**Who and why**
Public hospital groups, buying by tender, want a small service robot with a screen. It drives up to a bed or chair, talks, holds video calls and patrols the ward, so that nurses need not carry tablets to patients who can't hold them.

**Volume and cost**
- 1,000 a year
- Works cost at most €1,600, with tools written off over 5,000 robots
- Hospital technicians can change the battery with hand tools

**Size**
- At most 450 mm wide, 400 mm deep, 950 mm high and 15 kg
- Turns on the spot within a 500 mm circle

**Screen**
- At least 9 inches, its centre 650 to 850 mm above the floor
- With the base standing still, it turns at least 40° each way and tilts up at least 40°
- A 5 N finger anywhere on it doesn't rock the robot

**Driving**
- At least 0.7 m/s; ramps of 1 in 12; door sills 10 mm high with bevels of 1 in 2
- Finds its own way, and sees obstacles ahead and behind
- Stops before a stair from full speed, on a floor with a friction of 0.4

**Stopping**
- Personal care robot safety to ISO 13482
- A stop control takes power from every drive, while a call goes on
- One nurse can wheel away a stopped or flat robot

**Power**
- Eight hours a charge, from a nominal 25.2 V
- Returns to its dock, and also takes the wards' present chargers: 29.4 V, 2 A, 5.5 × 2.1 mm plug

**Handling**
- Survives a hand leaning on the head with 200 N, and a 7.5 N m twist of the head
- Wiped down daily with disinfectant

**Design reasoning**

## A tall screen on a small footprint

A 5 N finger near the top of the screen, about 0.8 m up, makes 4 N m. A 1 in 12 ramp asks 13 kg × 9.81 × 0.083 = 10.6 N. The turning circle puts the axle near the middle: two driven wheels, with a castor in front and one behind. The tyres' outer edges then sweep a 415 mm circle.

Four supports on an uneven floor need a suspension:

| Option | Result |
|---|---|
| All rigid | Front castor on a 10 mm sill lifts the axle 10 × 147/231 = 6.4 mm; the wheels hang |
| Castors on 1 N/mm springs | A finger nods the robot: 4 N m / (2 × 1 N/mm × 115² mm²) = 9° |
| Each drive on its own 1 N/mm spring | 5 N from the side leans it: 4 N m / (2 × 1 N/mm × 170² mm²) = 4° |
| **Rigid castors, both drives on one sprung cradle** | Wheels drop 8.7 mm; the body can't roll on the springs |

The cradle is two 4 mm drive plates dowelled to a 12 × 20 mm cross bar, hinged 82 mm ahead of the axle. Each spring is pressed from 59 to 37 mm at 1 N/mm, so gives 22 N. With about 22 N of their own weight, the wheels bear 66 N. At a friction of 0.4 that pulls at least 26 N forward, enough for the ramp.

The battery stands behind the axle. This puts the centre of mass an estimated 100 mm behind the front castor's contact, and about 30 N on each castor.

## Seeing low, ahead and behind

| Scanner's place | Result |
|---|---|
| On the nose | The column hides everything behind |
| On the head | Looks over feet and bed legs |
| **In a tunnel through the column's foot** | Scans 179 mm above the floor, out of both ends |

The tunnel rules out a central mast. Two 2 mm steel channels rise in the pillars beside it, between 59 and 76 mm from the middle. A 200 N hand on the tilted-back head puts 8 N m into each, about 10 MPa where a flange is slotted. Ribs and gussets spread this into the 2 mm deck.

For stairs, drop sensors look out under the skirt, 15° down from 57 mm up. They meet the floor 57/tan 15° = 214 mm on, which for the middle one in front is 265 mm ahead of the front castor's contact. Braking pulls the wheels back below a hinge 67.5 mm above the floor, which lightens them to 66 / (1 + 0.4 × 67.5/82) = 50 N. They then hold with 20 N, so a stop from the motors' 0.78 m/s would take 0.78² / (2 × 20/13) = 0.20 m. At a friction of 0.3 they hold with 0.3 × 53 N = 16 N, and it would take 0.25 m, nearly all of the distance. The controller therefore caps the speed at 0.7 m/s. A stop then takes 0.7² / (2 × 20/13) = 0.16 m, which leaves 0.10 m for delays; at a friction of 0.3 it takes 0.7² / (2 × 16/13) = 0.20 m, which leaves under 0.07 m.

## Torque at each joint

| Joint | Needs | Has |
|---|---|---|
| Wheel | 10.6 N × 0.0825 m / 2 = 0.44 N m | 1.5 N m at 90 rpm, 0.78 m/s |
| Pan | About 0.08 N m to reach 45°/s in 0.2 s | 1.6 N m |
| Tilt | 1.5 kg, even if all at the glass: 1.1 N m | 1.5 N m |

**Wheels.** The axle runs in two 6000 bearings, the outer one within 1 mm of the tyre's middle. A loose coupling joins it to the planetary motor, so the gearbox carries no wheel load.

**Pan.** An upright axis needs no brake, so a spur motor drives it through 30 and 60 teeth. A tolerance ring slips at 3 N m at the head. Beyond that a lug on the gear meets a steel pin: 7.5 N m / 26.5 mm = 283 N. Two 6804 bearings 19 mm apart take the leaning hand's 16 N m as 840 N each.

**Tilt.** A spur motor would let the head drop without power; a worm holds it. A worm can't be pushed back either, so a friction clutch slips at 2.4 N m. The leaning hand then ends on an 8 mm steel rod in slots in both tilt arms. On the upper stop the load is 80 mm behind the axis: 200 N × 80 mm = 16 N m, or 364 N an arm at 22 mm. The rod overhangs 29 mm, so its 7 mm clip groove sees 364 × 29 / 33.7 = 313 MPa. Of the stresses worked out here this is the tightest, near the yield of normalised C45. The rod is therefore turned from quenched and tempered bar, whose yield of 490 MPa leaves a factor of 490 / 313 = 1.6.

## Pieces for a thousand a year

Over 5,000 robots a €10,000 mould adds €2 each, so covers are moulded. The cost aim keeps castings and dies out of the frame: laser-cut sheet needs no tool.

| Pieces | Material and process | What it asks |
|---|---|---|
| Outer covers, tunnel, belly | ABS, injection moulded | Walls mostly 2 to 2.5 mm, draft, half laps at most seams |
| Face frame; trim | PC-ABS; PC, moulded | Frame parted at its front edge, trim between plate and ribs |
| Wheel hub, pan gear; tyre | PA6-GF30 moulded; TPU over the hub | A bead keys the tyre |
| Keys, sensor sleeves | Silicone, pressed | |
| Chassis, deck, spines, ribs, gussets | 2 mm S355, laser, bent, welded | Plated after welding |
| Yoke cheeks | 2 mm S355, laser, bent | Seats reamed after bending |
| Neck, side and drive plates, tilt arms | S235, 3 and 4 mm, laser | Seats machined afterwards |
| Head plate, board shelf | 5052 aluminium, laser | |
| Bearing housings, pan block and shaft | 6061, turned | Both bearing seats of a housing in one chucking |
| Axles, couplings, stop rod | C45, turned; the rod from quenched and tempered bar | |
| Tilt pivots | 303 stainless, turned | |
| Pan pinion | Brass, hobbed | |

Motors, castors, bearings, 10.1 inch display, computers, scanner, sensors and switches are bought.

## Power and leads

Seven cells in series give 25.2 V and charge at 29.4 V. The pack holds 25.2 V × 10 Ah = 252 Wh, or 31 W for eight hours. Computers, display, scanner and sensors are rated at 16 W; driving, sound and losses share the rest.

A latching stop button 400 mm up the back drops the stop relay, which feeds all four motors, and the brake relay, which then shorts the wheel motors; the head stays on. It sits low, where a slap has half the lever that it would have at the head. A release button above it, held in, opens the braking circuit so that the robot rolls.

Two bundles climb the spines through 15 mm grommets. The neck's leads pass the 14 mm bore of the pan shaft. They part at slim inline plugs on the spines and at the key board, so the neck comes off with the base closed.

## Building and opening it

The cradle, boards and upper frame are built on the bench and lowered onto the chassis. Flanks, nose and tail follow, then pan unit, yoke, neck covers, head and column covers. Wheels, battery, castors and belly cover come last.

For a new battery, four belly screws and four tray screws come out. The pack then drops off its floating plug together with its tray, and two strap screws free it.

## Against the brief

| Target | Verdict |
|---|---|
| 450 × 400 × 950 mm | Met: 392 × 339 mm; 845 mm high, 852 mm as the head tilts |
| 15 kg | To be weighed with brakes and any ballast, for which an estimated 13 kg leaves 2 kg |
| 500 mm turning circle | Met: 415 mm |
| Screen size and height | Met: 10.1 inches; centre 723 to 772 mm through the tilt |
| Turn and tilt 40° | Met: 45° each |
| 5 N finger | To be tested: 4 N m / 231 mm takes about 17 N off the front castor's 30 N, and more with the castors turned inward |
| 0.7 m/s, ramp | Met: 0.7 m/s, capped from 0.78; 0.44 of 1.5 N m |
| 10 mm sill | To be tested; 6.4 of 8.7 mm droop used. A 1 in 2 bevel asks the driven wheels for a friction of 0.5; at 0.4 they climb it only with a run-up, whose speed has to be worked out |
| Finding its own way | Scanner and navigation computer provided; to be tested on a ward |
| View ahead and behind | Met ahead, with about 55° either side; missed behind, with only 20°, so the near rear corners are blind. Each needs an ultrasonic pair, on a second ranging module; their place beside the moved tail and the module's link have to be worked out, as scanner and first module take both USB sockets, and their cover has to be tested |
| Stair stop | To be tested; 0.16 m of 0.265 m before delays, 0.20 m at a friction of 0.3 |
| Stop, with calls going on; wheeling away | Provided; to be tested, wheeling away with the brakes fitted |
| ISO 13482 | Not met while a light push may tip the robot and a ramp moves it; then to be tested |
| Eight hours | To be tested |
| Dock and present chargers | Provided: rear contacts, an infrared receiver and a 5.5 × 2.1 mm socket; the return to the dock is to be tested |
| 200 N, 7.5 N m | To be tested; the rod's groove decides |
| Wiping | To be tested; the column laps over the base and sheds water, but ABS must stand the disinfectant |
| Battery change | Met: ten screws |
| €1,600 | Not costed; tool-free frame, shared plates and standard bought parts serve it, but parts, labour and tools have to be added up before release |

Three weak spots remain, and I accept only the square edge:

- About 11 N on the back of the head may tip the robot, by estimate, and so may 22 N on the stop button. After reversing, a push on the screen may tip it about as easily: the rear castor, its 15 mm trail turned inward, then bears 231 − 100 − 2 × 15 = 101 mm behind the centre of mass. Both castors have to move outward with nose, tail and drop sensors, within the 61 mm of depth left, and ballast may have to go low in the base; a slap from any side, a run against a square edge, the castor loads and the stair stop then have to be worked out and tested.
- A square 13 mm edge stops the 40 mm castors.
- Without a holding brake, a stopped robot creeps down a ramp. Each wheel drive needs a spring-applied one, and one nurse has to be able to lift both on a stopped or flat robot; their room and their drain on the pack have to be worked out.

## It can still tip, creep and reverse with blind corners

The model that follows has none of the three changes asked for above: castors further out, holding brakes, and ultrasonic pairs at the rear corners. All three hold up its release, because each keeps someone beside the robot from harm.

design.py (build123d, millimetres) builds the pieces and their assembly, and ends with product, the parts list, where each made piece names the folder of its shop programs. Its other words: bodies: what moves as one, the first standing still; joins: how the copies of a body hold; joints: a tree, each at 0 in the pose drawn; stops: copies that meet at the end of a range; couples: gears, screws, belts and cables; rolls: how it runs on the floor; springs: their two ends; cables: drawn only; order: each copy with the way it comes from, and how far; show: about six seconds of the product at work; along: threaded on before the wire is fixed; yearly: how many are made in a year; spec: the ratings, loads, sizes and flows of such a product; drives: what moves each axis. Part 1 of 5:

FILE: design.py
"""Care robot with a screen head: two driven wheels, two castors, and a neck that pans and tilts.

It faces -y. Right and left are as seen from in front: right is +x.
"""

import math
from bisect import bisect
from functools import cache

from build123d import *


# ================================================================ sizes
# ---- axes
WHEEL_D, TYRE_W, TYRE_X = 165, 43, 149  # TYRE_X: the tyre's inner face
AXLE_Z = WHEEL_D / 2
FRONT_CASTOR_Y = -99
REAR_CASTOR_Y = 132
PAN_Y, PAN_RANGE = 30, 45
TILT_Z, TILT_DOWN, TILT_UP = 700, 5, 45

# ---- skin of the base
WALL, SEAM, DRAFT, CORE_DRAFT = 2.5, 0.4, 1.5, 0.6
LAP, LIP_IN, REBATE_IN = 3, 1.35, 1.1  # half laps at the seams: length, and depth under the skin of lip and rebate
WAIST_LAP, WAIST_PLAY = 2, 0.3  # the lap round the waist is shorter, and set further in
SKIRT_Z, NOSE_Z, WAIST_Z = 56, 145, 250  # lower edge, the nose's top, the seam round the column
FLANK_X, FENDER_X, FENDER_R, WELL_X = 58, 172, 18, 145  # the mudguard's edge clears the tread by 3.4 at full bump
# The base across its width: x, reach ahead of the axle, reach behind it, top, fullness (2 is an ellipse)
HULL = [(-58, 146, 177, 181, 2.8), (0, 151, 184, 181, 2.8), (58, 146, 177, 181, 2.8), (76, 140, 168, 181, 2.75), (100, 124, 149, 180.5, 2.6), (128, 107, 122, 179, 2.4),
        (152, 98.5, 102, 178.5, 2.15), (172, 95, 92.5, 177.5, 2.08), (200, 89, 86, 172, 2), (230, 65, 63, 149, 2), (255, 10, 10, 92, 2)]
FLARE = 84  # reach of the blend between base and column
TUNNEL_W, DECK_Z, ROOF_Z, ARCH_R = 99, 158, 246, 12
FRAME_TOP, FRAME_R = 271, 20  # the black frame round the tunnel
BROW = [(-14, -34), (68, 88)]  # where the roof's bevels begin and end, front and back
BROW_RISE = 16
TONGUES, CURB = [(0, 15), (45, 60)], (1.5, 2)  # where the liner enters its roof; wall and height of the curb round the lidar
CHEEK_X, CHEEK_Y, CHEEK_Z, CHEEK_SIZE = 128.5, -83, 107, (26, 52)  # CHEEK_Y: floor of the sensor recess
BEZEL_GAP = 0.12  # for the glue
SONAR_PITCH, SONAR_D, SONAR_L = 25, 10, 9
SLEEVE_D, SLEEVE_BORE, SLEEVE_RIM, SLEEVE_LIP, SLEEVE_L = 12, SONAR_D - 0.3, 14, 1, 8
PORT_Y, PORT_Z, PORT_SIZE = 182, 110, (92, 42)  # the tail's flat panel
DOCK_Y, DOCK_SIZE = 186, (82, 22)  # the pad on it that puts the contacts ahead of switch and socket
CONTACT_SIZE, CONTACT_X, CONTACT_Z, CONTACT_STUDS = (32, 14, 1.5), 21, 93, 18
SWITCH_X, SWITCH_Z = 21, 116  # charge socket and power switch, with the dock receiver between them
BELLY_Z, BELLY_SLOPE, CASTOR_ROOM = 42, 28, 39
BELLY = [(118, -79), (141, -60), (141, 94), (122, 115)]

# ---- skin of the column: z, half width, front y, back y
COLUMN = [(200, 89.5, -32, 87), (250, 88.3, -30.8, 85.8), (300, 87.2, -29.6, 84.6), (360, 86.5, -29, 85), (430, 86.5, -29, 87), (490, 87.5, -29, 90), (525, 91, -29.5, 93),
          (555, 98, -30, 96), (580, 104, -30.5, 99), (600, 106.5, -30.5, 100), (650, 106.5, -30.5, 100)]
COLUMN_N = 2.6
PARTING_Z, PARTING_LEAN = 615, 4  # the widest line meets the pan axis here, and leans back
SHOULDER_Z, SHOULDER_HOLLOW = 612, 750  # height on the pan axis; it rises to the sides by x * x / SHOULDER_HOLLOW
SHOULDER_FRONT, SHOULDER_BACK, SHOULDER_RIDGE, SHOULDER_EDGE = 0.85, 0.2, 14, 32  # its slopes, and the reach of its blends
COLLAR_R, COLLAR_BLEND = 42.5, 28
KEYS_Z, KEYS_H, KEY_EDGES, KEY_GAP = 524, 15, (0, 20, 48), 0.8
KEY_MAT_Y, KEY_BOARD_Y, KEY_BOARD, KEY_SWITCH_H = -20.2, -14, (104, 44), 4.3
KEY_RIM_Y = KEY_BOARD_Y + 0.4  # the key strip's rim, before the board squeezes it
KEY_XS = [side * (inner + outer) / 2 for side in (-1, 1) for inner, outer in zip(KEY_EDGES, KEY_EDGES[1:])]
KEY_SCREWS = [(x, z) for x in (-24, 24) for z in (-17.5, 17.5)]
GRILLE_X, GRILLE_Z, GRILLE_PITCH, GRILLE_COUNT, GRILLE_HOLE = 70, 425, (3.5, 5.4), (6, 14), 1.9
STRIPES, STRIPE_PITCH, STRIPE_W, STRIPE_LOW, STRIPE_TOP = 5, 5.5, 3, 273.5, 464
CHEST_SONAR_Y, CHEST_SONAR_Z, CHEST_SONAR_FIELD = -28.3, 407.5, 24
TRIM_Y, TRIM_T, TRIM_TOP, TRIM_SCREWS = -18.3, 2, 478, [(-21, 294), (21, 294), (0, 472)]
SPEAKER, SPEAKER_X, SPEAKER_Y, SPEAKER_EARS = (30, 10, 80), 65, -1, 90
GASKET_T, GASKET_FITTED, GASKET_W, DUCT_WALL = 1.5, 1, 2.5, 1.4  # foam between a speaker and the duct to its grille
MIC_X, MIC_Y, MIC_Z, MIC_HOLE, MIC_PITCH = 73, 19, 609, 1.2, 2.1
STOP_Y, STOP_Z, STOP_FIELD = 82, 400, 42
RELEASE_Y, RELEASE_Z, RELEASE_FIELD = 86, 470, 26  # held in, this button frees the wheels of a stopped or flat robot

# ---- skin of neck and head
NECK_R, NECK_GAP, NECK_LOW, NECK_WELL = 45, 1.5, 572, 7.2
FACE_Y, HEAD_Z, HEAD_W, HEAD_H, HEAD_N = -42, 738, 285, 191, (6, 4.7)  # HEAD_N: fullness at the sides, at top and bottom
HEAD_DRAFT, HEAD_SIDE, FRAME_DEPTH, RIM_W = 8, 68, 9, 1.7
HEAD_BACK = [(76, 11.5, 0.93), (84, 16.5, 0.83), (91, 26, 0.7), (96, 39, 0.6), (99, 54, 0.54), (100, 67, 0.5)]  # depth, inset, share of the fullness
NAPE_Z, NAPE_SIZE = 672, (47.5, 72)  # the opening in which the neck swings
CHIN_R = 67.5  # the chin is hollowed about the pan axis, and leaves a finger 15 mm even on the lower stop
HEAD_VENTS, HEAD_VENT_Z = (11, 7, 2.5, 26), 778  # count, pitch, width, height
SCREEN, SCREEN_Z, GLASS_T, TAPE_T = (217, 136), 729.5, 1.1, 0.2
PANEL, PANEL_Z = (229, 149, 5), 732.5  # the display module
CAMERA_Z, CAMERA_D, CAMERA_Y, CAMERA_SCREWS = 815, 10, -32, 25
EAR_D, EAR_H, EAR_Y, EAR_Z = 52, 24, -5.5, 729
CROWN_D, CROWN_H, CROWN_Y = 44, 16, -10
CAP_WALL, KNOB_GAP = 2, 0.05  # KNOB_GAP: the seam under ears and crown
RIB_T, RIB_H = 1.1, 4.5  # ribs inside the covers: at the free edge, least height
CHEST_RIBS, BACK_RIBS = (-2, (335, 365, 490)), (54, (290, 365, 440, 525))  # y of their ends, heights
FENDER_RIBS = [(111, -43), (96, -15), (96, 13), (111, 40)]  # inner ends
HEAD_RIBS = (26, 46, 754)  # free edge of the upright ones, free edge and height of the level one
RING_POINTS = 64

# ---- frame
SHEET, NECK_PLATE_T, PLATE = 2, 3, 4  # stock thicknesses; bends have an inner radius of one thickness
CLEAR = {3: 3.4, 4: 4.5, 5: 5.5, 6: 6.6}  # clearance holes
CLINCH = {3: 4.2, 4: 5.4, 6: 8.7}  # holes for self-clinching nuts and standoffs
PILOT = {2.2: 1.7, 2.9: 2.3, 3.5: 2.8}  # pilot holes for tapping screws
INSERT_D, INSERT_L = 5, 6  # M4 heat-set insert
DOWEL, DOWEL_SLIP, DOWEL_LEAD = (3, 8), 0.05, 0.3  # m6, pressed into one piece; the other's hole is reamed this much larger, countersunk, and masked for plating
CHASSIS_Z, UPPER_Z, NECK_PLATE_Z = 52, 146, 539  # undersides
FRAME_X = 138.5  # over the flanges that carry the side plates
SIDE_X = FRAME_X - SHEET  # a side plate's outer face
NOTCH_X, NOTCH_Y = 119, 30  # the drives dip through the chassis here
UPPER = [(50, -96), (56, -56), (FRAME_X - 2 * SHEET, -56), (FRAME_X - 2 * SHEET, 70), (84, 112)]  # the right half
TAB_Y, TAB_W, TAB_H, TAB_HOLE = 39, 18, 22, 14
SIDE_FLANGES, FOOT_Y = [(-72, -NOTCH_Y), (NOTCH_Y, 106)], 62  # two screws in each make it one beam with the side plate
CROSS_RIB, CROSS_RIB_YS, UPPER_RIB_YS = (240, 20), (-70, 110), (-32, 50)  # their rear faces: two carry the castors' load to the sides, and two the mast's
GUSSET_H, GUSSET_TOE = 48, 5  # a gusset stands each spine on both upper ribs
AIR_WINDOW, AIR_WINDOW_Y = (140, 44), -42  # in the chassis, under the boards
PANEL_YS, PANEL_SCREW_X, PANEL_SCREW_ZS = (-134, 166), 37, (80, 110)  # where the bosses of nose and tail end
BRACKET_W, BRACKET_FOOT, BRACKET_HOLE = 16, 25, 18
FLANK_SCREWS = [(108, -43), (108, 40)]
LINER_SCREWS = [(x, y) for x in (-38, 38) for y in (-84, 100)]
BELLY_SCREWS = [(side * x, y) for side in (-1, 1) for x, y in ((110, -11), (123, 76))]
SPINE_X, SPINE_Y, SPINE_FLANGE = 76, (10, 48), 17
SPINE_FRONT_Z, SPINE_BACK_Z, SPINE_HOLE_X = 310, 335, 65
SPINE_NOTCH, NOTCH_PLAY = 28, 0.2  # the neck plate rests on the spines' flanges, and its side tabs lie in a notch in each web
NECK_PLATE_Y, NECK_PLATE_SCREWS, NECK_PLATE_SCREW_Z = (-8, 68), (21, 37), 526
CHEST_TAB_X, NAPE_TAB_X, SHOULDER_SCREW_Z = 53, 29, 562
FRONT_SCREWS = [(side * x, y, z) for side in (-1, 1) for x, y, z in ((SPINE_HOLE_X, SPINE_Y[0], SPINE_FRONT_Z), (CHEST_TAB_X, NECK_PLATE_Y[0], SHOULDER_SCREW_Z))]
BACK_SCREWS = [(side * x, y, z) for side in (-1, 1) for x, y, z in ((SPINE_HOLE_X, SPINE_Y[1], SPINE_BACK_Z), (NAPE_TAB_X, NECK_PLATE_Y[1], SHOULDER_SCREW_Z))]

# ---- units in the base, but for the lidar's turret
LIDAR_Y, LIDAR_D, LIDAR_H, LIDAR_SCREWS = -32, 76, 45, 44
# The pack stands behind the axle, which puts the centre of mass 100 mm behind the front castor. Its 7 x 2 cells of 21.4 x 71 stand in
# holders; the bay at their right end takes the socket, and under it the protection board.
CELL_PITCH, PACK_BAY, PACK_SLEEVE, BATTERY_Y = 22.5, 22.5, 1, 82
BATTERY = (7 * CELL_PITCH + PACK_BAY + 2 * PACK_SLEEVE, 2 * CELL_PITCH + 2 * PACK_SLEEVE, 76)
STRAP_W, STRAP_HOLE_X, STRAP_END = 22, 103, 110
PAD, PAD_FITTED = (120, 20, 3), 2  # foam between strap and battery
PACK_PLUG_X, PACK_PLUG, PACK_NOSE, PACK_PLUG_SCREWS = BATTERY[0] / 2 - 15, (18, 10), (16, 8, 8), 26  # the pack meets this plug as it is lifted in
PACK_BLADE, PACK_POLES = (0.8, 5, 6), 8
TRAY, TRAY_SCREWS = (2 * STRAP_END, 53), [(x, BATTERY_Y + y) for x in (-STRAP_HOLE_X, STRAP_HOLE_X) for y in (-20, 20)]
SHELF, SHELF_Z, SHELF_WINDOW = (204, 84), 80, (62, 56)  # it carries both boards over the cradle's cross bar; SHELF_Z: its underside
SHELF_LEG, SHELF_FOOT, SHELF_SCREWS = (-66, -36), 18, [(x, y) for x in (-91, 91) for y in (-59, -43)]  # SHELF_LEG: from y, to y
BOARD, BOARD_T, BOARD_X, BOARD_Y, BOARD_HOLES, BOARD_LIFT = (92, 80), 1.6, 50, -64, (82, 70), 8  # motion board left, power board right
NAV, NAV_Y, NAV_HOLES, NAV_PORTS = (85, 56), 18, (58, 49), (-15, -2, 13)  # two USB sockets and the Ethernet socket, at its right end
SONAR_MODULE, SONAR_MODULE_X, SONAR_MODULE_HOLES = (30, 54), 98, 46
# Drop sensors: x, y and heading from straight ahead. They look out under the skirt and meet the floor 215 mm on: 265 mm ahead of the
# front castor, and 54 mm outside each tyre's track. A stop from full speed takes 150 mm on a dry floor, and 255 mm at a friction of 0.3.
DROP_SENSORS = [(-80, -108, -48), (0, -126, 0), (80, -108, 48), (84, 130, 132), (0, 158, 180), (-84, 130, 228)]
DROP_DIP, DROP_TAB, DROP_AT, DROP_SCREWS, DROP_BODY = 15, (26, 18), 11, 16, (9.6, 12, 7)  # DROP_DIP: degrees below level; DROP_AT: up its tab
CASTOR_D, CASTOR_W, CASTOR_TRAIL, CASTOR_PLATE, CASTOR_HOLES = 40, 13, 15, (48, 38), (37, 27)

# ---- cradle. Both castors are rigid, and the two drives swing together on it. Its outline is given about the axle, as (y, z).
HINGE, HINGE_EYE = (-82, -15), 10.5
DROOP, BUMP = 6, 4.2  # degrees: the wheels drop 8.7 mm and rise 6, for a door sill of 13 mm with bevels of 1 in 2, or a square step of 6 mm
NOTCH_RISE = 5  # the notches over the bearing housing stand this much above the axle
CROSS_BAR, BAR_DOWELS, BAR_TAP = (12, 20), 14, (6, 10, 14)  # BAR_TAP: thread, its depth, the drill's depth
HINGE_SCREW, HINGE_BUSH = (8, 12, 11), (8, 10, 5.5, 15, 1)  # shoulder, its length, thread's length; bore, outside, length, flange, its thickness
DRIVE_PLATE, TANG = (-24, 22, -20.5, 26.5), (10, 8)  # its body's front, back, bottom and top; the tang in the spring
BUFFER, HORN, HEEL = (10, 3), (22, 36), (31, 45)  # rubber stops, and the y of the edges that meet them
SPRING_D, SPRING_WIRE, SPRING_FREE, SPRING_COILS = 15, 1.2, 59, 8  # 22 N each: the wheels bear 66 N, 48 N at full droop and 78 N at full bump
SIDE_TOP, SIDE_BACK = 54, 72  # half the side plate's upper edge; the end of its foot

# ---- wiring. Plugs are given about the middle of their board.
POWER_PLUGS = {"battery": (-24, 32), "switch": (30, 35), "socket": (-41, 22), "contacts": (-41, 6), "head": (-41, -16), "signals": (41, 12), "drives": (39, -14), "computer": (2, -35), "stop": (31, -35)}
MOTION_PLUGS = {"power": (-39, 10), "signals": (-42, 25), "right wheel": (-26, -35), "left wheel": (-4, -35), "pan motor": (20, -35), "tilt motor": (31, -35), "pan sensor": (41, -22), "tilt sensor": (41, -8),
                "front drops": (41, 9), "serial": (42, 24), "dock": (-24, 35), "rear drops": (8, 35), "release": (-23, 5)}
KEY_PLUGS = {"head": (0, -16), "microphone": (36, 14), "speaker": (42, -14)}  # microphones and speakers on both sides
PLUG_H, BEND = 6, 3.6  # where a cable enters its plug; bend radius in cable diameters
GROMMET_HOLE, GROMMET_BORE, GROMMET_OD, GROMMET_F = 20, 15, 25, 2
RISER_X, RISER_R, CLIP_BORE, CLIP_ZS = 60, 4, 12, (280, 410)  # the bundle in each spine
# The leads of head, neck, chest and back part at pairs on the spines. Either half is 9.2 across its corners, and passes pan shaft and grommet beside the other leads.
INLINE_PLUG, INLINE_Z, INLINE_PITCH = (7, 6, 24), 353, 8
INLINE_NAMES = (("pan motor", "tilt motor", "pan sensor", "tilt sensor"), ("chest", "supply", "network", "back"))  # left and right spine, from the front
NECK_CABLES_Y = 6  # in front of the tilt motor
LOOP_R, LOOP_LEAN = 55, 20  # the head's leads cross the neck's ball this far from the tilt axis, inside all that the head sweeps; they reach the head in the middle of its swing
HEAD_PLUGS, HEAD_CLAMP_X = {"supply": (1, -13, 8), "network": (1, -4, 8), "keys": (-1, -8.5, 14)}, 62  # at the head computer's ends: side, height over its middle, width

# ---- wheel drive. Lengths run outward from the drive plate's outer face, those of hub and cap from the tyre's inner face.
DRIVE_X = 126
WHEEL_BEARING = (10, 26, 8)  # 6000
BEARING_IN, BEARING_OUT, HOUSING_L = 27, 41, 52.5
HOUSING_D, HOUSING_BORE, HOUSING_FLANGE, HOUSING_PCD, HOUSING_SPIGOT = 32, 18, (52, 6), 42, 1.3
AXLE_START, AXLE_END, AXLE_COLLAR, AXLE_FLAT = 17, 61.5, 13, 8.7
COUPLING_D, COUPLING_START, COUPLING_L = 14, 1.5, 24
RIM_D, RIM_WIDTH, HUB_WALL, HUB_WEB, HUB_BOSS, HUB_RIBS = 154, 41, 3, 32, (15, 26, 39), 8  # HUB_BOSS: diameter, from, to
CAP_D, CAP_CROWN = 153, 47
HOOKS, HOOK_R, HOOK_W, HOOK_T, BARB = 4, 50, 8, 1.2, 0.6  # the cap's snap hooks; HOOK_R: their outer faces

# ---- pan drive. Heights are above the neck plate's top.
PAN_BEARING = (20, 32, 7)  # 6804
BLOCK_D, BLOCK_H, BLOCK_LIP, BLOCK_BORE, BLOCK_SPIGOT, BLOCK_PCD = 50, 29, 3, 26, 30, 42
SHAFT_END, SHAFT_BORE, SHAFT_SHOULDER, SHAFT_FLAT, SHAFT_FLANGE, YOKE_BASE = -20, 14, 23, 18.3, (45, 8), 58
GEAR_SEAT, LOWER_SEAT = 19.9, 19.97  # both slide through the bearings; only the upper bearing's seat is a press fit
MODULE, PINION_TEETH, GEAR_TEETH, GEAR_W, GEAR_LOW, BACKLASH = 1, 30, 60, 8, -14, 0.1
PINION_X = MODULE * (PINION_TEETH + GEAR_TEETH) / 2
GEAR_HUB_LOW, STOP_LUG, STOP_OVER = -16, (26.5, 4, 10), 5  # the lug's radius, thickness and arc; degrees beyond the range
STOP_PIN, STOP_PIN_R, STOP_PIN_LOW = (5, 8), 28, -5.6
PAN_POSTS, PAN_POST_L = [(27, -24), (27, 24), (66, 0)], 25
PAN_MOTOR_FACE = -NECK_PLATE_T - SHEET - PAN_POST_L
MAGNET, PINION_TOP = (6, 3), 3
PINION_W, PINION_HUB, PINION_LOW, PINION_SCREW_Z = 9, 16, -22.5, -18.5
SLIP_RING, SLIP_TIGHT = (12, 14, 6), 0.06  # hub, bore, width, and the squeeze of its waves: between the pinion and its hub, it slips at 1.5 N m, which is 3 N m at the head
SET_SCREW = (4, 5)
ANGLE_BOARD, ANGLE_LIFT, ANGLE_PLUG = (29, 44), 8, (4, -27)  # ANGLE_LIFT: the standoffs, through the board

# ---- tilt drive
CHEEK_OUT, CHEEK_W, CHEEK_FOOT, CHEEK_SCREWS = 25, 36, 8.5, (14, 10)
CHEEK_DOWELS = (13, 4)
ROD_D, ROD_R, ROD_END, ROD_GROOVE, TILT_OVER = 8, 22, 56, (7, 1), 2  # the stop rod, above the axis; its grooves take E-clips DIN 6799, 7; degrees beyond the range
COVER_TAB_Y, COVER_TAB_Z, COVER_SCREW_X, COVER_SCREW_Z = 5, (612, 662), 34, (620, 654)
WORM_HOLES, WORM_SPACER = [(y, z) for y in (-9, 9) for z in (-25, 8)], 6  # about the motor's shaft
MOTOR_SEAT, SEAT_STEP = (25, -29, 12), 1.2  # the block between cheek and gearbox: width, lower and upper end; the step in its bore
ANGLE_HOLES = [WORM_HOLES[0], WORM_HOLES[3]]
BUSH = (10, 12, 7, 18, 1)  # bore, outside, length, flange, its thickness
PIVOT_SHOULDER, PIVOT_FLANGE, PIVOT_THREAD, ARM_EYE = 16, (24, 3), 8, 8.1
HUB_START, PIN_START, SET_SCREW_X, ARM_X, PIVOT_END, FRICTION_T = 18.5, 19.6, 29.4, 51, 76, 1
PIVOT_FLATS = 6  # they key the clutch washer, and take a spanner beyond the nut
ARM_T = 4  # each arm holds its overhung pivot square
ARM_SCREWS = [(68, z) for z in (-13, 13)]
HEAD_PLATE_Y, HEAD_PLATE = -30, (258, 668, 808)  # its front; width, lower and upper edge
FRAME_SCREWS = [(x, HEAD_Z + z) for x in (-121, 121) for z in (-40, 40)]
SHELL_POSTS, SHELL_POST_L = [(x, HEAD_Z + z) for x in (-96, 96) for z in (-42, 42)], 45
COMPUTER, COMPUTER_Z, COMPUTER_HOLES = (100, 58), 774, (92, 50)

# ---- wheel motor: planetary gear motor 36
PLANET_D = 36  # gearbox diameter
PLANET_MOTOR = 35.8  # motor diameter
PLANET_GEAR = 39.5  # gearbox length, longer with each stage
PLANET_CAN = 57  # motor length behind it
PLANET_ENC = 14  # encoder's length behind the motor, without its plug; 0 without one
ENCODER_PLUG = 21  # its socket's mouth, from the axis
PLANET_SHAFT = 8  # shaft diameter
PLANET_FLAT = 7  # shaft thickness at the flat
PLANET_CUT = 15  # length of the flat
PLANET_E = 20  # shaft length from the front face
PLANET_BOSS = 22  # centring boss diameter
PLANET_BH = 2.5  # centring boss height
PLANET_PCD = 28  # bolt circle
PLANET_N = 4  # tapped holes
PLANET_MS = 3  # thread of the holes
PLANET_DEEP = 7  # depth of the holes

# ---- pan motor: spur gear motor 37
SPUR_D = 37  # gearbox diameter
SPUR_GEARS = 26.5  # gearbox length
SPUR_CAN = 34.5  # motor diameter
SPUR_CAN_L = 30.8  # motor length behind the gearbox
SPUR_OFF = 7  # shaft from the gearbox's middle
SPUR_SHAFT = 6  # shaft diameter
SPUR_FLAT = 5.5  # shaft over its flat
SPUR_SHAFT_L = 21  # shaft's end from the front
SPUR_FLAT_L = 12  # length of the flat
SPUR_BOSS = 12  # boss round the shaft, diameter
SPUR_BOSS_H = 6  # boss height
SPUR_RING = 31  # circle of the six M3 threads, diameter

# ---- tilt motor: worm gear motor 46 x 32
WORM_BOX_L = 46  # gearbox length
WORM_BOX_W = 32  # gearbox width
WORM_BOX_H = 25  # gearbox height
WORM_END = 14.5  # from the shaft to the gearbox's far end
WORM_MOTOR = 24.4  # motor diameter
WORM_MOTOR_L = 31  # motor length
WORM_SHAFT = 6  # output shaft's diameter
WORM_OUT = 14  # shaft beyond the mounting face
WORM_FLAT = 5.5  # shaft across its flat
WORM_FLAT_L = 11  # length of the flat
WORM_BOSS = 10  # diameter of the bush round the shaft
WORM_BOSS_H = 0.8  # height of that bush
WORM_HX = 33  # fixing holes, along the gearbox
WORM_HY = 18  # fixing holes, across
WORM_SCREW = 3  # fixing thread, metric coarse
WORM_DEEP = 5  # depth of the thread

# ---- stop button, 16 mm
BUTTON_D = 16  # threaded body in the hole
BUTTON_COLLAR = 20  # collar diameter
BUTTON_COLLAR_H = 5  # collar height
BUTTON_HEAD = 30  # mushroom head diameter
BUTTON_HEAD_H = 14  # head height
BUTTON_RISE = 27  # head's top above the panel, without a key
BUTTON_TRAVEL = 4  # travel to the latch
BUTTON_MAX_PANEL = 3.5  # thickest panel
BUTTON_NUT = 20  # fixing ring diameter
BUTTON_NUT_H = 4  # fixing ring height
BUTTON_DEEP = 28  # depth behind the panel's front, without solder tabs
BUTTON_BLOCK_W = 8.8  # width of one contact block
BUTTON_BLOCK_L = 17.8  # length of the contact blocks
BUTTON_BLOCKS = 2  # contact blocks side by side
BUTTON_TERM_W = 2.8  # solder tab's width (0: screw terminals)
BUTTON_TERM_T = 0.5  # solder tab's thickness
BUTTON_TERM_L = 6  # solder tab's length
BUTTON_HOLE = 16.2  # in the panel, for this and the release button

# ---- release button, 16 mm
RELEASE_HEAD = (18, 2)  # diameter, height
RELEASE_THREAD = 15  # threaded length behind the panel's front
RELEASE_DEEP = 33  # depth behind the panel's front, with its terminals

X, Y, Z = Vector(1, 0, 0), Vector(0, 1, 0), Vector(0, 0, 1)
CUT, CLIP = Mode.SUBTRACT, Mode.INTERSECT
FAR = 400  # beyond any face of a piece
SIDES = (-1, 1)


# ================================================================ features
def tan(degrees):
    return math.tan(math.radians(degrees))


def polar(radius, degrees):
    return radius * math.cos(math.radians(degrees)), radius * math.sin(math.radians(degrees))


def corners(width, height, at=(0, 0)):
    return [(at[0] + i * width / 2, at[1] + j * height / 2) for i in SIDES for j in SIDES]


def both_sides(points):
    return [(side * x, *rest) for side in SIDES for x, *rest in points]


def outline_of(half):
    """The whole outline from its right half."""
    return [*half, *((-x, y) for x, y in reversed(half) if x)]


def facing(y):
    """The plane at this y whose sketches read in x and z; it looks forward."""
    return Plane.XZ.offset(-y)


def block(xs, ys, zs):
    low, high = (Vector(pick(xs), pick(ys), pick(zs)) for pick in (min, max))
    return Solid.make_box(*(high - low), Plane(low))


def peg(at, way, length, d, draft=0.0):
    """A round of diameter d at its start that widens by its draft along its way."""
    plane = Plane(at, z_dir=way)
    return Solid.make_cone(d / 2, d / 2 + length * tan(draft), length, plane) if draft else Solid.make_cylinder(d / 2, length, plane)


def boss(at, way, length, d, hole):
    """A cored screw boss, from its free end toward the wall that it stands on."""
    return peg(at, way, length, d, CORE_DRAFT) - peg(at, way, length, hole, -CORE_DRAFT)


def tapered(plane, size, at, length, draft):
    """A drafted boss or pocket from a rounded rectangle: size is (width, height, corner) on the plane."""
    with BuildPart() as body:
        with BuildSketch(plane):
            with Locations(at):
                if 2 * size[2] < min(size[:2]):
                    RectangleRounded(*size)
                else:
                    SlotOverall(max(size[:2]), min(size[:2]), rotation=90 * (size[1] > size[0]))
        extrude(amount=length, taper=-draft)
    return body.part


def rib(at, way, along, width, height):
    """A drafted rib, from the middle of its free edge toward the wall that it stands on."""
    with BuildPart() as web:
        with BuildSketch(Plane(Vector(at), x_dir=along, z_dir=way)):
            Rectangle(width, RIB_T)
        extrude(amount=height, taper=-CORE_DRAFT)
    return web.part


def revolved(profile):
    """The solid of a half section given as (diameter, z)."""
    with BuildPart() as body:
        with BuildSketch(Plane.XZ):
            Polygon(*((d / 2, z) for d, z in profile), align=None)
        revolve(axis=Axis.Z)
    return body.part


def setback(angle, thickness=SHEET):
    """From the corner of a bend's outer faces to where it begins."""
    return 2 * thickness * tan(angle / 2)


def flange(corner, out, up, width, height, radius=3.0, thickness=SHEET, angle=90):
    """A bend and its leg. corner: where the outer faces of plate and leg would meet, at mid width; the plate ends its setback short of it."""
    t, back, rising = thickness, setback(angle, thickness), out * math.cos(math.radians(angle)) + up * math.sin(math.radians(angle))
    with BuildPart() as bent:
        with BuildSketch(Plane(corner, x_dir=out, z_dir=out.cross(up))):
            with Locations((-back, 2 * t)):
                Circle(2 * t)
                Circle(t, mode=CUT)
                Polygon((0, 0), (0, -4 * t), polar(4 * t, angle - 90), align=None, mode=CLIP)
            if height > back:
                with Locations(polar(back, angle)):
                    Rectangle(height - back, t, rotation=angle, align=(Align.MIN, Align.MIN))
        extrude(amount=width / 2, both=True)
        if radius and height > back:
            fillet(bent.edges().filter_by(Axis((0, 0, 0), rising.cross(out.cross(up)))).group_by(Axis((0, 0, 0), rising))[-1], radius)
    return bent.part


def holes(points, way, d, depth=SHEET):
    return [peg(point, way, depth, d) for point in points]


def dowel_leads(points, way):
    """Countersinks at the mouths of the holes that slide over dowels."""
    return [peg(point, way, DOWEL_LEAD, DOWEL[0] + DOWEL_SLIP + 2 * DOWEL_LEAD, -45) for point in points]


# ================================================================ skins
def between(rows, at):
    """The row at this first value, on curves that pass through the rows and never overshoot them."""
    k = min(max(bisect([row[0] for row in rows], at) - 1, 0), len(rows) - 2)
    before, a, b, after = rows[max(k - 1, 0)], rows[k], rows[k + 1], rows[min(k + 2, len(rows) - 1)]
    step = b[0] - a[0]
    t, values = min(max((at - a[0]) / step, 0), 1), []
    for i in range(1, len(a)):
        rate = (b[i] - a[i]) / step
        rates = [(q[i] - p[i]) / (q[0] - p[0]) if q is not p else rate for p, q in ((before, a), (b, after))]
        start, end = (2 * rate * r / (rate + r) if rate * r > 0 else 0 for r in rates)
        values.append((1 + 2 * t) * (1 - t) ** 2 * a[i] + t * t * (3 - 2 * t) * b[i] + t * (1 - t) * step * ((1 - t) * start - t * end))
    return values


def closed_curve(points):
    return Wire(Edge.make_spline(points, periodic=True, parameters=list(range(len(points) + 1))))


def lofted(rings, wall=0.0):
    """The smooth solid through rings of points; with wall, the room that far inside it. Its ends stay flat."""
    sections = []
    for i, ring in enumerate(rings):
        below, above = rings[max(i - 1, 0)], rings[min(i + 1, len(rings) - 1)]
        moves = [(ring[(j + 1) % len(ring)] - ring[j - 1]).cross(above[j] - below[j]).normalized() * -wall for j in range(len(ring))]
        if i in (0, len(rings) - 1):
            up = (ring[len(ring) // 3] - ring[0]).cross(ring[-len(ring) // 3] - ring[0]).normalized()
            rise = sum(move.dot(up) for move in moves) / len(moves)
            moves = [move + up * (rise - move.dot(up)) for move in moves]
        sections.append(closed_curve([point + move for point, move in zip(ring, moves)]))
    return Solid.make_loft(sections)


def blend(a, b, reach):
    """The nearer of two distances, with a fillet where they meet."""
    return min(a, b) - max(reach - abs(a - b), 0) ** 3 / (6 * reach ** 2)


def parting_y(z):
    return PAN_Y + (z - PARTING_Z) * tan(PARTING_LEAN)


def off_column(x, y, z):
    """How far a point lies outside the column's sections."""
    half, front, back = between(COLUMN, z)
    off = y - parting_y(z)
    size = ((abs(x) / half) ** COLUMN_N + (off / ((back if off > 0 else front) - parting_y(z))) ** COLUMN_N) ** (1 / COLUMN_N)
    return math.hypot(x, off) * (1 - 1 / size)


def off_base(x, y, z):
    """The same for the base: the hull's sections, flared into the column."""
    ahead, behind, top, n = between(HULL, abs(x))
    along = (abs(y) + (z - SKIRT_Z) * tan(DRAFT)) / (ahead if y < 0 else behind)
    hull = ((along ** n + (max(z - AXLE_Z, 0) / (top - AXLE_Z)) ** n) ** (1 / n) - 1) * (top - AXLE_Z)
    return blend(hull, off_column(x, y, z), FLARE)


def off_shoulders(x, y, z):
    """The same for the column with its sloping shoulders and the collar round the neck."""
    back = y - PAN_Y
    top = SHOULDER_Z + x * x / SHOULDER_HOLLOW - (SHOULDER_BACK if back > 0 else SHOULDER_FRONT) * (math.hypot(back, SHOULDER_RIDGE) - SHOULDER_RIDGE)
    body = -blend(-off_column(x, y, z), top - z, SHOULDER_EDGE)
    return blend(body, math.hypot(x, back) - COLLAR_R + max(NECK_LOW - z, 0) ** 2 / COLLAR_BLEND, COLLAR_BLEND)


def on_skin(off, start, turn, rise):
    """Where a ray from inside meets a skin; turn counts from the back, rise from the level."""
    way = (math.sin(turn) * math.cos(rise), math.cos(turn) * math.cos(rise), math.sin(rise))
    near, far = 1, 320
    for _ in range(18):
        mid = (near + far) / 2
        near, far = (mid, far) if off(*(s + w * mid for s, w in zip(start, way))) < 0 else (near, mid)
    return Vector(start) + Vector(way) * near


def rings_of(lines):
    """Whole rings from the lines that run up the right half."""
    return [[Vector(-p.X, p.Y, p.Z) for p in half[:-1]] + list(half[:0:-1]) for half in zip(*lines)]


HALF_TURNS = [2 * math.pi * k / RING_POINTS for k in range(RING_POINTS // 2 + 1)]


@cache
def base_rings(low=SKIRT_Z - 22, high=FRAME_TOP + 14, count=32):
    lines, mid = [], parting_y(WAIST_Z)
    for turn in HALF_TURNS:
        turn += 0.15 * math.sin(2 * turn)  # closer together over the wheels
        top = on_skin(off_base, (0, mid, high), turn, 0)
        steepest = math.atan2(high - low, math.hypot(top.X, top.Y - mid))
        rises = [steepest * math.sin(1.2 * k / (count - 1)) / math.sin(1.2) for k in range(count - 1)]  # and up the column
        lines.append([*(on_skin(off_base, (0, mid, low), turn, rise) for rise in rises), top])
    return rings_of(lines)


@cache
def column_rings():
    rays = [(z, 0) for z in (225, 265, 305, 345, 385, 422, 455, 483, 506, 524, 538, 548)] + [(555, rise) for rise in range(0, 61, 4)] + [(644, 0)]
    return rings_of([[on_skin(off_shoulders, (0, PAN_Y, z), turn, math.radians(rise)) for z, rise in rays] for turn in HALF_TURNS])


def head_ring(depth, inset, share=1.0):
    points = []
    for k in range(RING_POINTS):
        u, v = -math.sin(2 * math.pi * k / RING_POINTS), -math.cos(2 * math.pi * k / RING_POINTS)
        n = share * (HEAD_N[0] * u * u + HEAD_N[1] * v * v)
        size = (abs(u) ** n + abs(v) ** n) ** (1 / n)
        points.append(Vector((HEAD_W / 2 - inset) * u / size, FACE_Y + depth, HEAD_Z + (HEAD_H / 2 - inset) * v / size))
    return points


@cache
def base_skin(wall=0.0):
    return lofted(base_rings(), wall)


@cache
def column_skin(wall=0.0):
    return lofted(column_rings(), wall)


@cache
def head_skin(wall=0.0):
    sides = [(depth, depth * tan(HEAD_DRAFT), 1) for depth in (HEAD_SIDE * k / 8 for k in range(9))]
    return lofted([head_ring(*row) for row in sides + HEAD_BACK], wall)


def lip(skin, seam, way, within, length=LAP):
    """The inner half of the wall, carried straight on from a seam to lie behind the next cover."""
    outer, inner = (section(skin(depth), seam, mode=Mode.PRIVATE) for depth in (LIP_IN, WALL))
    with BuildPart() as lap:
        extrude(((outer - inner) & within).faces(), amount=length, dir=way)
    return lap.solids()


def rebate(skin, within):
    """The room for the next cover's lip."""
    return (skin(REBATE_IN) & within).solids()


# ================================================================ covers of the base, in the product's frame
def cheek_oval(grow=0.0, back=7, length=50):
    """The oval that holds a cheek bezel; it widens to the front."""
    width, height = (size + 2 * grow + 3 for size in CHEEK_SIZE)
    return tapered(facing(CHEEK_Y + back), (width, height, width), (CHEEK_X, CHEEK_Z), length, 1)


def well_wall():
    """The wall behind the wheel, with a notch in which the bearing housing rises and falls."""
    top, notch = DECK_Z + 40, HOUSING_D / 2 + 4.5
    with BuildPart() as wall:
        with BuildSketch(Plane.XZ):
            Polygon(*((WELL_X + side * half, z) for side, half, z in ((-1, 0.6, SKIRT_Z), (1, 0.6, SKIRT_Z), (1, 1.9, top), (-1, 1.9, top))), align=None)
        extrude(amount=130, both=True)
        with BuildSketch(Plane.YZ):
            with Locations((0, AXLE_Z + NOTCH_RISE)):
                Circle(notch)
                Polygon((-notch - 2, -40), (notch + 2, -40), (notch, 0), (-notch, 0), align=None)
        extrude(amount=FAR, mode=CUT)
    return wall.part


FLANK_SEAM = FLANK_X + SEAM / 2
FLANK_LAP = FLANK_SEAM - LAP - SEAM / 2  # where the rebates for the flanks' lips begin


def fender_corner():
    """What the round at the mudguard's lower corners takes off."""
    with BuildPart() as corner:
        with BuildSketch(Plane.XZ):
            with Locations((FENDER_X - FENDER_R, SKIRT_Z + FENDER_R)):
                Rectangle(2 * FENDER_R, 2 * FENDER_R, align=(Align.MIN, Align.MAX))
                Circle(FENDER_R, mode=CUT)
        extrude(amount=FAR, both=True)
    return corner.part


@cache
def make_right_flank():
    with BuildPart() as room:
        add(base_skin(WALL))
        add([well_wall(), *(boss((x, y, UPPER_Z + SHEET), Z, 70, 9, INSERT_D) for x, y in FLANK_SCREWS)], mode=CUT)
        add([rib(((x + WELL_X) / 2, y, UPPER_Z + SHEET + 8), Z, X, WELL_X - x, 70) for x, y in FENDER_RIBS], mode=CUT)
    with BuildPart() as flank:
        add(base_skin())
        add(block((FLANK_SEAM, FENDER_X), (-FAR, FAR), (SKIRT_Z, WAIST_Z)), mode=CLIP)
        add(room.part, mode=CUT)
        add([cheek_oval(BEZEL_GAP), fender_corner()], mode=CUT)
        add(lip(base_skin, Plane.YZ.offset(FLANK_SEAM), -X, block((0, FAR), (-FAR, FAR), (SKIRT_Z, ROOF_Z - ARCH_R - SEAM))))  # behind nose, tail and liner
        with Locations((-WAIST_PLAY, 0, 0)):
            add(lip(base_skin, Plane.XY.offset(WAIST_Z), Z, block((FLANK_SEAM + 2 * LAP, FAR), (-FAR, FAR), (0, FAR)), WAIST_LAP))  # inside the column, which sheds water over it
    return flank.part


def make_left_flank():
    with BuildPart() as flank:
        mirror(make_right_flank(), Plane.YZ)
    return flank.part


@cache
def make_right_bezel():
    width, height = CHEEK_SIZE
    with BuildPart() as bezel:
        add(cheek_oval())
        add(base_skin(), mode=CLIP)
        add(tapered(facing(CHEEK_Y), (width, height, width), (CHEEK_X, CHEEK_Z), 40, 1), mode=CUT)
        add(tapered(facing(CHEEK_Y + CAP_WALL).reverse(), (width - 1, height - 1, width), (CHEEK_X, -CHEEK_Z), 8, 1), mode=CUT)
        add(holes([(CHEEK_X, CHEEK_Y, CHEEK_Z + side * SONAR_PITCH / 2) for side in SIDES], Y, SLEEVE_D, CAP_WALL), mode=CUT)
    return bezel.part


def make_left_bezel():
    with BuildPart() as bezel:
        mirror(make_right_bezel(), Plane.YZ)
    return bezel.part


def end_panel(way):
    """What nose and tail take of the base, between the flanks."""
    return block((-FLANK_X + SEAM / 2, FLANK_X - SEAM / 2), (0, way * FAR), (SKIRT_Z, NOSE_Z))


def panel_rebate():
    """For the lips of both flanks and of the liner."""
    return rebate(base_skin, block((-FAR, FAR), (-FAR, FAR), (SKIRT_Z - 1, NOSE_Z + 1)) - block((-FLANK_LAP, FLANK_LAP), (-FAR, FAR), (0, NOSE_Z - LAP)))


PANEL_SCREWS = [(side * PANEL_SCREW_X, z) for side in SIDES for z in PANEL_SCREW_ZS]


def make_nose_panel():
    with BuildPart() as room:
        add(base_skin(WALL))
        add([boss((x, PANEL_YS[0], z), -Y, 25, 6, PILOT[2.9]) for x, z in PANEL_SCREWS], mode=CUT)
    with BuildPart() as nose:
        add(base_skin())
        add(end_panel(-1), mode=CLIP)
        add(panel_rebate(), mode=CUT)
        add(room.part, mode=CUT)
    return nose.part


def port_pads(wall=0.0):
    return [tapered(facing(y - wall), (width - 2 * wall, height - 2 * wall, corner - wall), (0, z), 36, 5) for y, z, (width, height), corner in ((PORT_Y, PORT_Z, PORT_SIZE, 8), (DOCK_Y, CONTACT_Z, DOCK_SIZE, 5))]


CONTACT_HOLES = [(side * CONTACT_X + end * CONTACT_STUDS / 2, CONTACT_Z) for side in SIDES for end in SIDES]


def make_tail_panel():
    with BuildPart() as room:
        add(base_skin(WALL))
        add(port_pads(WALL))
        add([boss((x, PANEL_YS[1], z), Y, 25, 6, PILOT[2.9]) for x, z in PANEL_SCREWS], mode=CUT)
    with BuildPart() as tail:
        add(base_skin())
        add(port_pads())
        add(end_panel(1), mode=CLIP)
        add(panel_rebate(), mode=CUT)
        add(room.part, mode=CUT)
        with BuildSketch(facing(DOCK_Y)):
            with Locations(CONTACT_HOLES):
                Circle(CLEAR[3] / 2)
            for x, d in ((-SWITCH_X, 8.1), (0, 10), (SWITCH_X, 12.1)):  # charge socket, dock receiver, power switch
                with Locations((x, SWITCH_Z)):
                    Circle(d / 2)
        extrude(amount=DOCK_Y - PORT_Y + WALL, mode=CUT)
    return tail.part


def tunnel_trough(wall=0.0):
    half, high = TUNNEL_W / 2 + wall, ROOF_Z - DECK_Z
    with BuildPart() as trough:
        with BuildSketch(Plane.XZ) as section:
            Polygon((-half, DECK_Z - wall), (half, DECK_Z - wall), (half + high * tan(1), ROOF_Z), (-half - high * tan(1), ROOF_Z), align=None)
            fillet(section.vertices().group_by(Axis.Y)[0], 1.5 + wall)
        extrude(amount=FAR, both=True)
    return trough.part


def arch(half, top, radius, y=0.0):
    """A doorway's outline, as a face that looks forward."""
    spring = ROOF_Z - ARCH_R  # its width is taken here; the sides lean in by their draft
    with BuildSketch(facing(y)) as door:
        Polygon(*outline_of([(half - (z - spring) * tan(CORE_DRAFT), z) for z in (spring - 40, top)]), align=None)
        fillet(door.vertices().group_by(Axis.Y)[-1], radius)
    return door.sketch


def tunnel_arch(wall=0.0):
    """The top of the tunnel, bevelled at both mouths."""
    size = (TUNNEL_X + wall, ROOF_Z + wall, ARCH_R + wall)
    (front, front_end), (back, back_end) = BROW
    stations = [(front_end - 4, BROW_RISE * (1 + 4 / (front - front_end))), (front + wall * 0.4, 0), (back - wall * 0.4, 0), (back_end + 4, BROW_RISE * (1 + 4 / (back_end - back)))]
    with BuildPart() as top:
        loft([arch(size[0], size[1] + rise, size[2], y) for y, rise in stations], ruled=True)
    return top.part


def tunnel_frame(gap=0.0):
    with BuildPart() as frame:
        extrude(arch(FLANK_X - SEAM / 2 + gap, FRAME_TOP + gap, FRAME_R + gap), amount=FAR, both=True)
    return frame.part


TUNNEL_X = TUNNEL_W / 2 + (ROOF_Z - ARCH_R - DECK_Z) * tan(1)  # the tunnel's side, where liner and roof meet


def tongues(inner, outer, grow=0.0):
    """On top of the liner's side walls, between two depths in them."""
    return [block((side * (TUNNEL_X + inner), side * (TUNNEL_X + outer)), (start - grow, end + grow), (ROOF_Z - ARCH_R, ROOF_Z - ARCH_R + LAP + grow)) for side in SIDES for start, end in TONGUES]


def make_tunnel_liner():
    with BuildPart() as room:
        add(base_skin(WALL))
        add([tunnel_trough(WALL), *(peg((x, y, UPPER_Z + SHEET), Z, 9, 6, 0.6) for x, y in LINER_SCREWS)], mode=CUT)
    with BuildPart() as liner:
        add(base_skin())
        add(block((-FLANK_X + SEAM / 2, FLANK_X - SEAM / 2), (-FAR, FAR), (NOSE_Z + SEAM, ROOF_Z - ARCH_R)), mode=CLIP)
        add(tunnel_trough(), mode=CUT)
        add(rebate(base_skin, block((-FAR, FAR), (-FAR, FAR), (NOSE_Z, ROOF_Z)) - block((-FLANK_LAP, FLANK_LAP), (-FAR, FAR), (0, FAR))), mode=CUT)
        add(room.part, mode=CUT)
        add(lip(base_skin, Plane.XY.offset(NOSE_Z + SEAM), -Z, block((SEAM - FLANK_LAP, FLANK_LAP - SEAM), (-FAR, FAR), (0, FAR))))
        add([*tongues(LIP_IN, WALL - 0.1), peg((0, LIDAR_Y, DECK_Z), Z, CURB[1], LIDAR_D + 2 + 2 * CURB[0], -5)])
        add(holes([(x, y, UPPER_Z + SHEET) for x, y in LINER_SCREWS], Z, PILOT[2.9], 8.2), mode=CUT)
        add(peg((0, LIDAR_Y, UPPER_Z), Z, 20, LIDAR_D + 2), mode=CUT)
    return liner.part


def make_tunnel_roof():
    mid, low = parting_y(WAIST_Z), ROOF_Z - ARCH_R
    rim = [on_skin(off_base, (0, mid, FRAME_TOP), -2 * math.pi * k / RING_POINTS, 0) for k in range(RING_POINTS)]
    with BuildPart() as room:
        add(lofted([[point + Z for point in (p - Vector(p.X, p.Y - mid).normalized() - Z * (FRAME_TOP - low + 3) for p in rim)], [p + Z for p in rim]], WALL - 0.5))
        add(tunnel_arch(WALL), mode=CUT)
    with BuildPart() as roof:
        add(base_skin())
        add(block((-FAR, FAR), (-FAR, FAR), (low, FRAME_TOP + 1)), mode=CLIP)
        add(tunnel_frame(), mode=CLIP)
        add(tunnel_arch(), mode=CUT)
        add(room.part, mode=CUT)
        add(tongues(REBATE_IN, WALL + 1, SEAM / 2), mode=CUT)
    return roof.part


def belly_pan(wall=0.0):
    with BuildPart() as pan:
        with BuildSketch(Plane.XY.offset(CHASSIS_Z)) as plan:
            Polygon(*outline_of(BELLY), align=None)
            fillet(plan.vertices(), 20)
            if wall:
                offset(amount=-wall / math.cos(math.radians(BELLY_SLOPE)))
        extrude(amount=BELLY_Z + wall - CHASSIS_Z, taper=BELLY_SLOPE)
    return pan.part


def screw_wells(places, way, length, d, wall=0.0):
    """Recesses for screw heads, from the face that each screw bears on; with wall, the steel or plastic round them."""
    return [peg(Vector(at) + way * (WALL - wall), way, length, d + 2 * wall * 0.8, 1) for at in places]

def make_belly_cover():
    seats = [(x, y, CHASSIS_Z) for x, y in BELLY_SCREWS]
    with BuildPart() as room:
        add(belly_pan(WALL))
        add(screw_wells(seats, -Z, 20, 9, WALL), mode=CUT)
    with BuildPart() as belly:
        add(belly_pan())
        add([room.part, *screw_wells(seats, -Z, 20, 9), *holes(seats, -Z, CLEAR[4], WALL)], mode=CUT)
        with BuildSketch(Plane.XY.offset(BELLY_Z)):
            with Locations((0, FRONT_CASTOR_Y), (0, REAR_CASTOR_Y)):
                Circle(CASTOR_ROOM + 2)
            with Locations((-BOARD_X, AIR_WINDOW_Y + 8), (BOARD_X, AIR_WINDOW_Y + 8)), GridLocations(8, 0, 7, 1):
                SlotOverall(AIR_WINDOW[1], 3, rotation=90)  # air for the boards
        extrude(amount=20, mode=CUT)
    return belly.part


# ================================================================ covers of the column, in the product's frame
PARTING = Plane((0, PAN_Y, PARTING_Z), x_dir=X, z_dir=(0, -1, tan(PARTING_LEAN)))  # looks forward
NECK_BORE = 2 * (NECK_R + NECK_GAP)
CHEST_SONARS = [(0, CHEST_SONAR_Y, CHEST_SONAR_Z + side * SONAR_PITCH / 2) for side in SIDES]
SPEAKER_SCREWS = [(side * SPEAKER_X, SPEAKER_Y, GRILLE_Z + end * SPEAKER_EARS / 2) for side in SIDES for end in SIDES]


def column_half(way):
    """The solid front (way 1) or back (-1) of the column."""
    with BuildPart() as half:
        with BuildSketch(PARTING.offset(way * SEAM / 2)):
            Rectangle(FAR, 2 * FAR + 100)
        extrude(amount=way * FAR)
        add(block((-FAR, FAR), (-FAR, FAR), (WAIST_Z + SEAM, TILT_Z)), mode=CLIP)
        add([tunnel_frame(SEAM), peg((0, PAN_Y, NECK_LOW - 2), Z, FAR, NECK_BORE)], mode=CUT)
        add(column_skin(), mode=CLIP)
    return half.part


def waist_rebate():
    return rebate(column_skin, block((-FAR, FAR), (-FAR, FAR), (WAIST_Z, WAIST_Z + WAIST_LAP + SEAM)) - block((-FLANK_SEAM - LAP, FLANK_SEAM + LAP), (-FAR, FAR), (0, FAR)))


def column_lap(grow=0.0):
    """Where the front laps into the back: up both sides and over the shoulders."""
    return block((-FAR, FAR), (-FAR, FAR), (WAIST_Z + 3 * LAP - grow, TILT_Z)) - peg((0, PAN_Y, NECK_LOW - 2), Z, FAR, NECK_BORE + 6 * LAP - 2 * grow)


def speaker_duct(side, wall=0.0):
    """From a speaker's gasket to its grille; with wall, the passage."""
    width, _, height = SPEAKER
    return tapered(facing(SPEAKER_Y - GASKET_FITTED), (width + 10 - 2 * wall, height - 2 * wall, 3 - wall), (side * (SPEAKER_X + 5), GRILLE_Z), 30, -CORE_DRAFT if wall else CORE_DRAFT)


def column_ribs(way, start, heights, gap=0):
    """Level ribs that follow the wall of the front or the back; gap: left clear in the middle."""
    with BuildPart() as ribs:
        for z in heights:
            half, front, back = between(COLUMN, z)
            add(rib((0, start, z), -Y * way, X, 3 * half, 50))
            with BuildSketch(Plane((0, parting_y(z), z))):
                Ellipse(half - WALL - RIB_H, abs((front if way > 0 else back) - parting_y(z)) - WALL - RIB_H)
                if gap:
                    Rectangle(gap, FAR)
            extrude(amount=WALL, both=True, mode=CUT)
    return ribs.solids()


def stripes(y, grow=0.0):
    """The five stripes, with a round top and a clear field for the transducers."""
    width = (STRIPES - 1) * STRIPE_PITCH + STRIPE_W
    with BuildSketch(facing(y)) as bars:
        with Locations((0, STRIPE_LOW - grow)), GridLocations(STRIPE_PITCH, 0, STRIPES, 1):
            Rectangle(STRIPE_W + 2 * grow, FAR, align=(Align.CENTER, Align.MIN))
        with Locations((0, STRIPE_TOP - FAR / 2)):
            SlotOverall(FAR + 2 * grow, width + 2 + 2 * grow, rotation=90, mode=CLIP)
        with Locations((0, CHEST_SONAR_Z)):
            SlotOverall(SONAR_PITCH + CHEST_SONAR_FIELD - 2 * grow, CHEST_SONAR_FIELD - 2 * grow, rotation=90, mode=CUT)
            Rectangle(2 * width, SONAR_PITCH + CHEST_SONAR_FIELD / 2 - 2 * grow, mode=CUT)
    return bars.sketch


def key_window(grow, y, length, draft):
    return tapered(facing(y), (2 * KEY_EDGES[-1] + 2 * grow, KEYS_H + 2 * grow, KEYS_H + grow), (0, KEYS_Z), length, draft)


def make_column_front():
    with BuildPart() as room:
        add(column_skin(WALL))
        add([*(boss(at, -Y, 45, 7, PILOT[3.5]) for at in FRONT_SCREWS),
             *(boss(at, -Y, 30, 6, PILOT[2.9]) for at in SPEAKER_SCREWS),
             *(boss((x, TRIM_Y, z), -Y, 15, 6, PILOT[2.9]) for x, z in TRIM_SCREWS),
             *(boss((x, KEY_BOARD_Y, KEYS_Z + z), -Y, 20, 6, PILOT[2.9]) for x, z in KEY_SCREWS),
             *(boss((side * MIC_X, MIC_Y + 5, MIC_Z), -Y, 30, 9, 6.1) for side in SIDES),
             *(speaker_duct(side) - speaker_duct(side, DUCT_WALL) for side in SIDES), key_window(1.9, KEY_MAT_Y, 15, 1), *column_ribs(1, *CHEST_RIBS, gap=34)], mode=CUT)
    with BuildPart() as front:
        add(column_half(1))
        add(waist_rebate(), mode=CUT)
        add(room.part, mode=CUT)
        add(lip(column_skin, PARTING.offset(SEAM / 2), Y, column_lap()))
        add([boss(at, -Y, 2 * LAP, 7, PILOT[3.5]) for at in FRONT_SCREWS if at[1] > parting_y(at[2]) - SEAM])  # the lower bosses pass the seam to reach the spines
        add([key_window(0.2, KEY_MAT_Y + 1, 15, 1), *holes(CHEST_SONARS, Y, SLEEVE_D, 5), *holes(CHEST_SONARS, -Y, SLEEVE_RIM + 0.4, 5)], mode=CUT)
        with BuildSketch(facing(MIC_Y)):
            with Locations((-MIC_X, MIC_Z), (MIC_X, MIC_Z)):
                Circle(MIC_HOLE / 2)
                with PolarLocations(MIC_PITCH, 6):
                    Circle(MIC_HOLE / 2)
        extrude(amount=30, mode=CUT)
        extrude(stripes(TRIM_Y, 0.1), amount=20, mode=CUT)
        with BuildSketch(facing(SPEAKER_Y + 15)):
            with Locations((-GRILLE_X, GRILLE_Z), (GRILLE_X, GRILLE_Z)), GridLocations(*GRILLE_PITCH, *GRILLE_COUNT):
                Circle(GRILLE_HOLE / 2)
        extrude(amount=40, mode=CUT)
    return front.part


BUTTON_SEATS = [(0, STOP_Y, STOP_Z), (0, RELEASE_Y, RELEASE_Z)]


def button_fields(wall=0.0):
    return [peg(Vector(at) - Y * wall, Y, 15, d + 2 * wall, 15) for at, d in zip(BUTTON_SEATS, (STOP_FIELD, RELEASE_FIELD))]


def make_column_back():
    with BuildPart() as room:
        add(column_skin(WALL))
        add([*button_fields(WALL), *screw_wells(BACK_SCREWS, Y, 45, 8.5, WALL), *column_ribs(-1, *BACK_RIBS)], mode=CUT)
    with BuildPart() as back:
        add(column_half(-1))
        add(waist_rebate(), mode=CUT)
        add(rebate(column_skin, column_lap(SEAM).split(PARTING.offset(-LAP - SEAM)).split(PARTING.offset(1), Keep.BOTTOM)), mode=CUT)
        add(room.part, mode=CUT)
        add([*button_fields(), *screw_wells(BACK_SCREWS, Y, 45, 8.5), *holes(BACK_SCREWS, Y, CLEAR[4], WALL), *holes(BUTTON_SEATS, -Y, BUTTON_HOLE, WALL)], mode=CUT)
    return back.part


def make_trim():
    """A red plate behind the chest, whose ribs fill the five slots."""
    with BuildPart() as trim:
        with BuildSketch(facing(TRIM_Y + TRIM_T)):
            with Locations((0, (STRIPE_LOW + TRIM_TOP) / 2)):
                RectangleRounded(30, TRIM_TOP - STRIPE_LOW, 2)
            with Locations((0, TRIM_SCREWS[0][1])):
                SlotOverall(2 * TRIM_SCREWS[1][0] + 10, 10)
            with Locations(TRIM_SCREWS):
                Circle(CLEAR[3] / 2, mode=CUT)
            with Locations((0, CHEST_SONAR_Z)):
                SlotOverall(SONAR_PITCH + SLEEVE_RIM, SLEEVE_RIM, rotation=90, mode=CUT)
        extrude(amount=TRIM_T)
        extrude(stripes(TRIM_Y), amount=TRIM_Y - COLUMN[3][2], taper=0.6)
    return trim.part


def key_hollow(x, wall):
    return tapered(facing(KEY_MAT_Y + 1.2), (KEY_EDGES[1] - 2 * wall, KEYS_H - 2 * wall, 3), (x, KEYS_Z), 4.2, -3)


def make_key_strip():
    """Four keys on a thin mat, whose rim the key board presses against the chest."""
    with BuildPart() as strip:
        add(key_window(0, KEY_MAT_Y, 15, -1))
        add(column_skin(-0.8), mode=CLIP)
        with BuildSketch(facing(KEY_MAT_Y)):
            with Locations([(x, KEYS_Z) for x in (-KEY_EDGES[1], 0, KEY_EDGES[1])]):
                Rectangle(KEY_GAP + 0.2, 2 * KEYS_H)
        extrude(amount=15, mode=CUT)
        add(key_window(3.5, KEY_RIM_Y, KEY_RIM_Y - KEY_MAT_Y, -1))
        add([key_window(1.2, KEY_RIM_Y, KEY_RIM_Y - KEY_MAT_Y - 1.2, -1), *(key_hollow(x, 2.5) for x in KEY_XS)], mode=CUT)
        add([peg((x, KEY_BOARD_Y - KEY_SWITCH_H - 0.4, KEYS_Z), -Y, 5, 3, 3) for x in KEY_XS])  # pips over the switches
    return strip.part


def make_sensor_sleeve():
    with BuildPart() as sleeve:
        add(revolved([(SLEEVE_BORE, SLEEVE_LIP), (SLEEVE_RIM - 0.8, SLEEVE_LIP), (SLEEVE_RIM, SLEEVE_LIP - 0.4), (SLEEVE_RIM, 0), (SLEEVE_D + 0.3, 0), (SLEEVE_D + 0.3, -CAP_WALL - 0.1),
                      (SLEEVE_D + 1, -CAP_WALL - 0.7),  # a bead that springs out behind the wall
                      (SLEEVE_D - 0.6, -SLEEVE_L + SLEEVE_LIP), (SLEEVE_BORE, -SLEEVE_L + SLEEVE_LIP)]))
    return sleeve.part


# ================================================================ covers of neck and head, in the product's frame
def capsule(wall=0.0):
    r = NECK_R - wall
    with BuildPart() as body:
        with BuildSketch(Plane((0, PAN_Y, 0), x_dir=X, z_dir=-Y)):
            with BuildLine():
                Polyline((0, TILT_Z + r), (0, NECK_LOW - 8 * wall), (r, NECK_LOW - 8 * wall), (r, TILT_Z))
                RadiusArc((r, TILT_Z), (0, TILT_Z + r), -r)
            make_face()
        revolve(axis=Axis((0, PAN_Y, 0), Z))
    return body.part
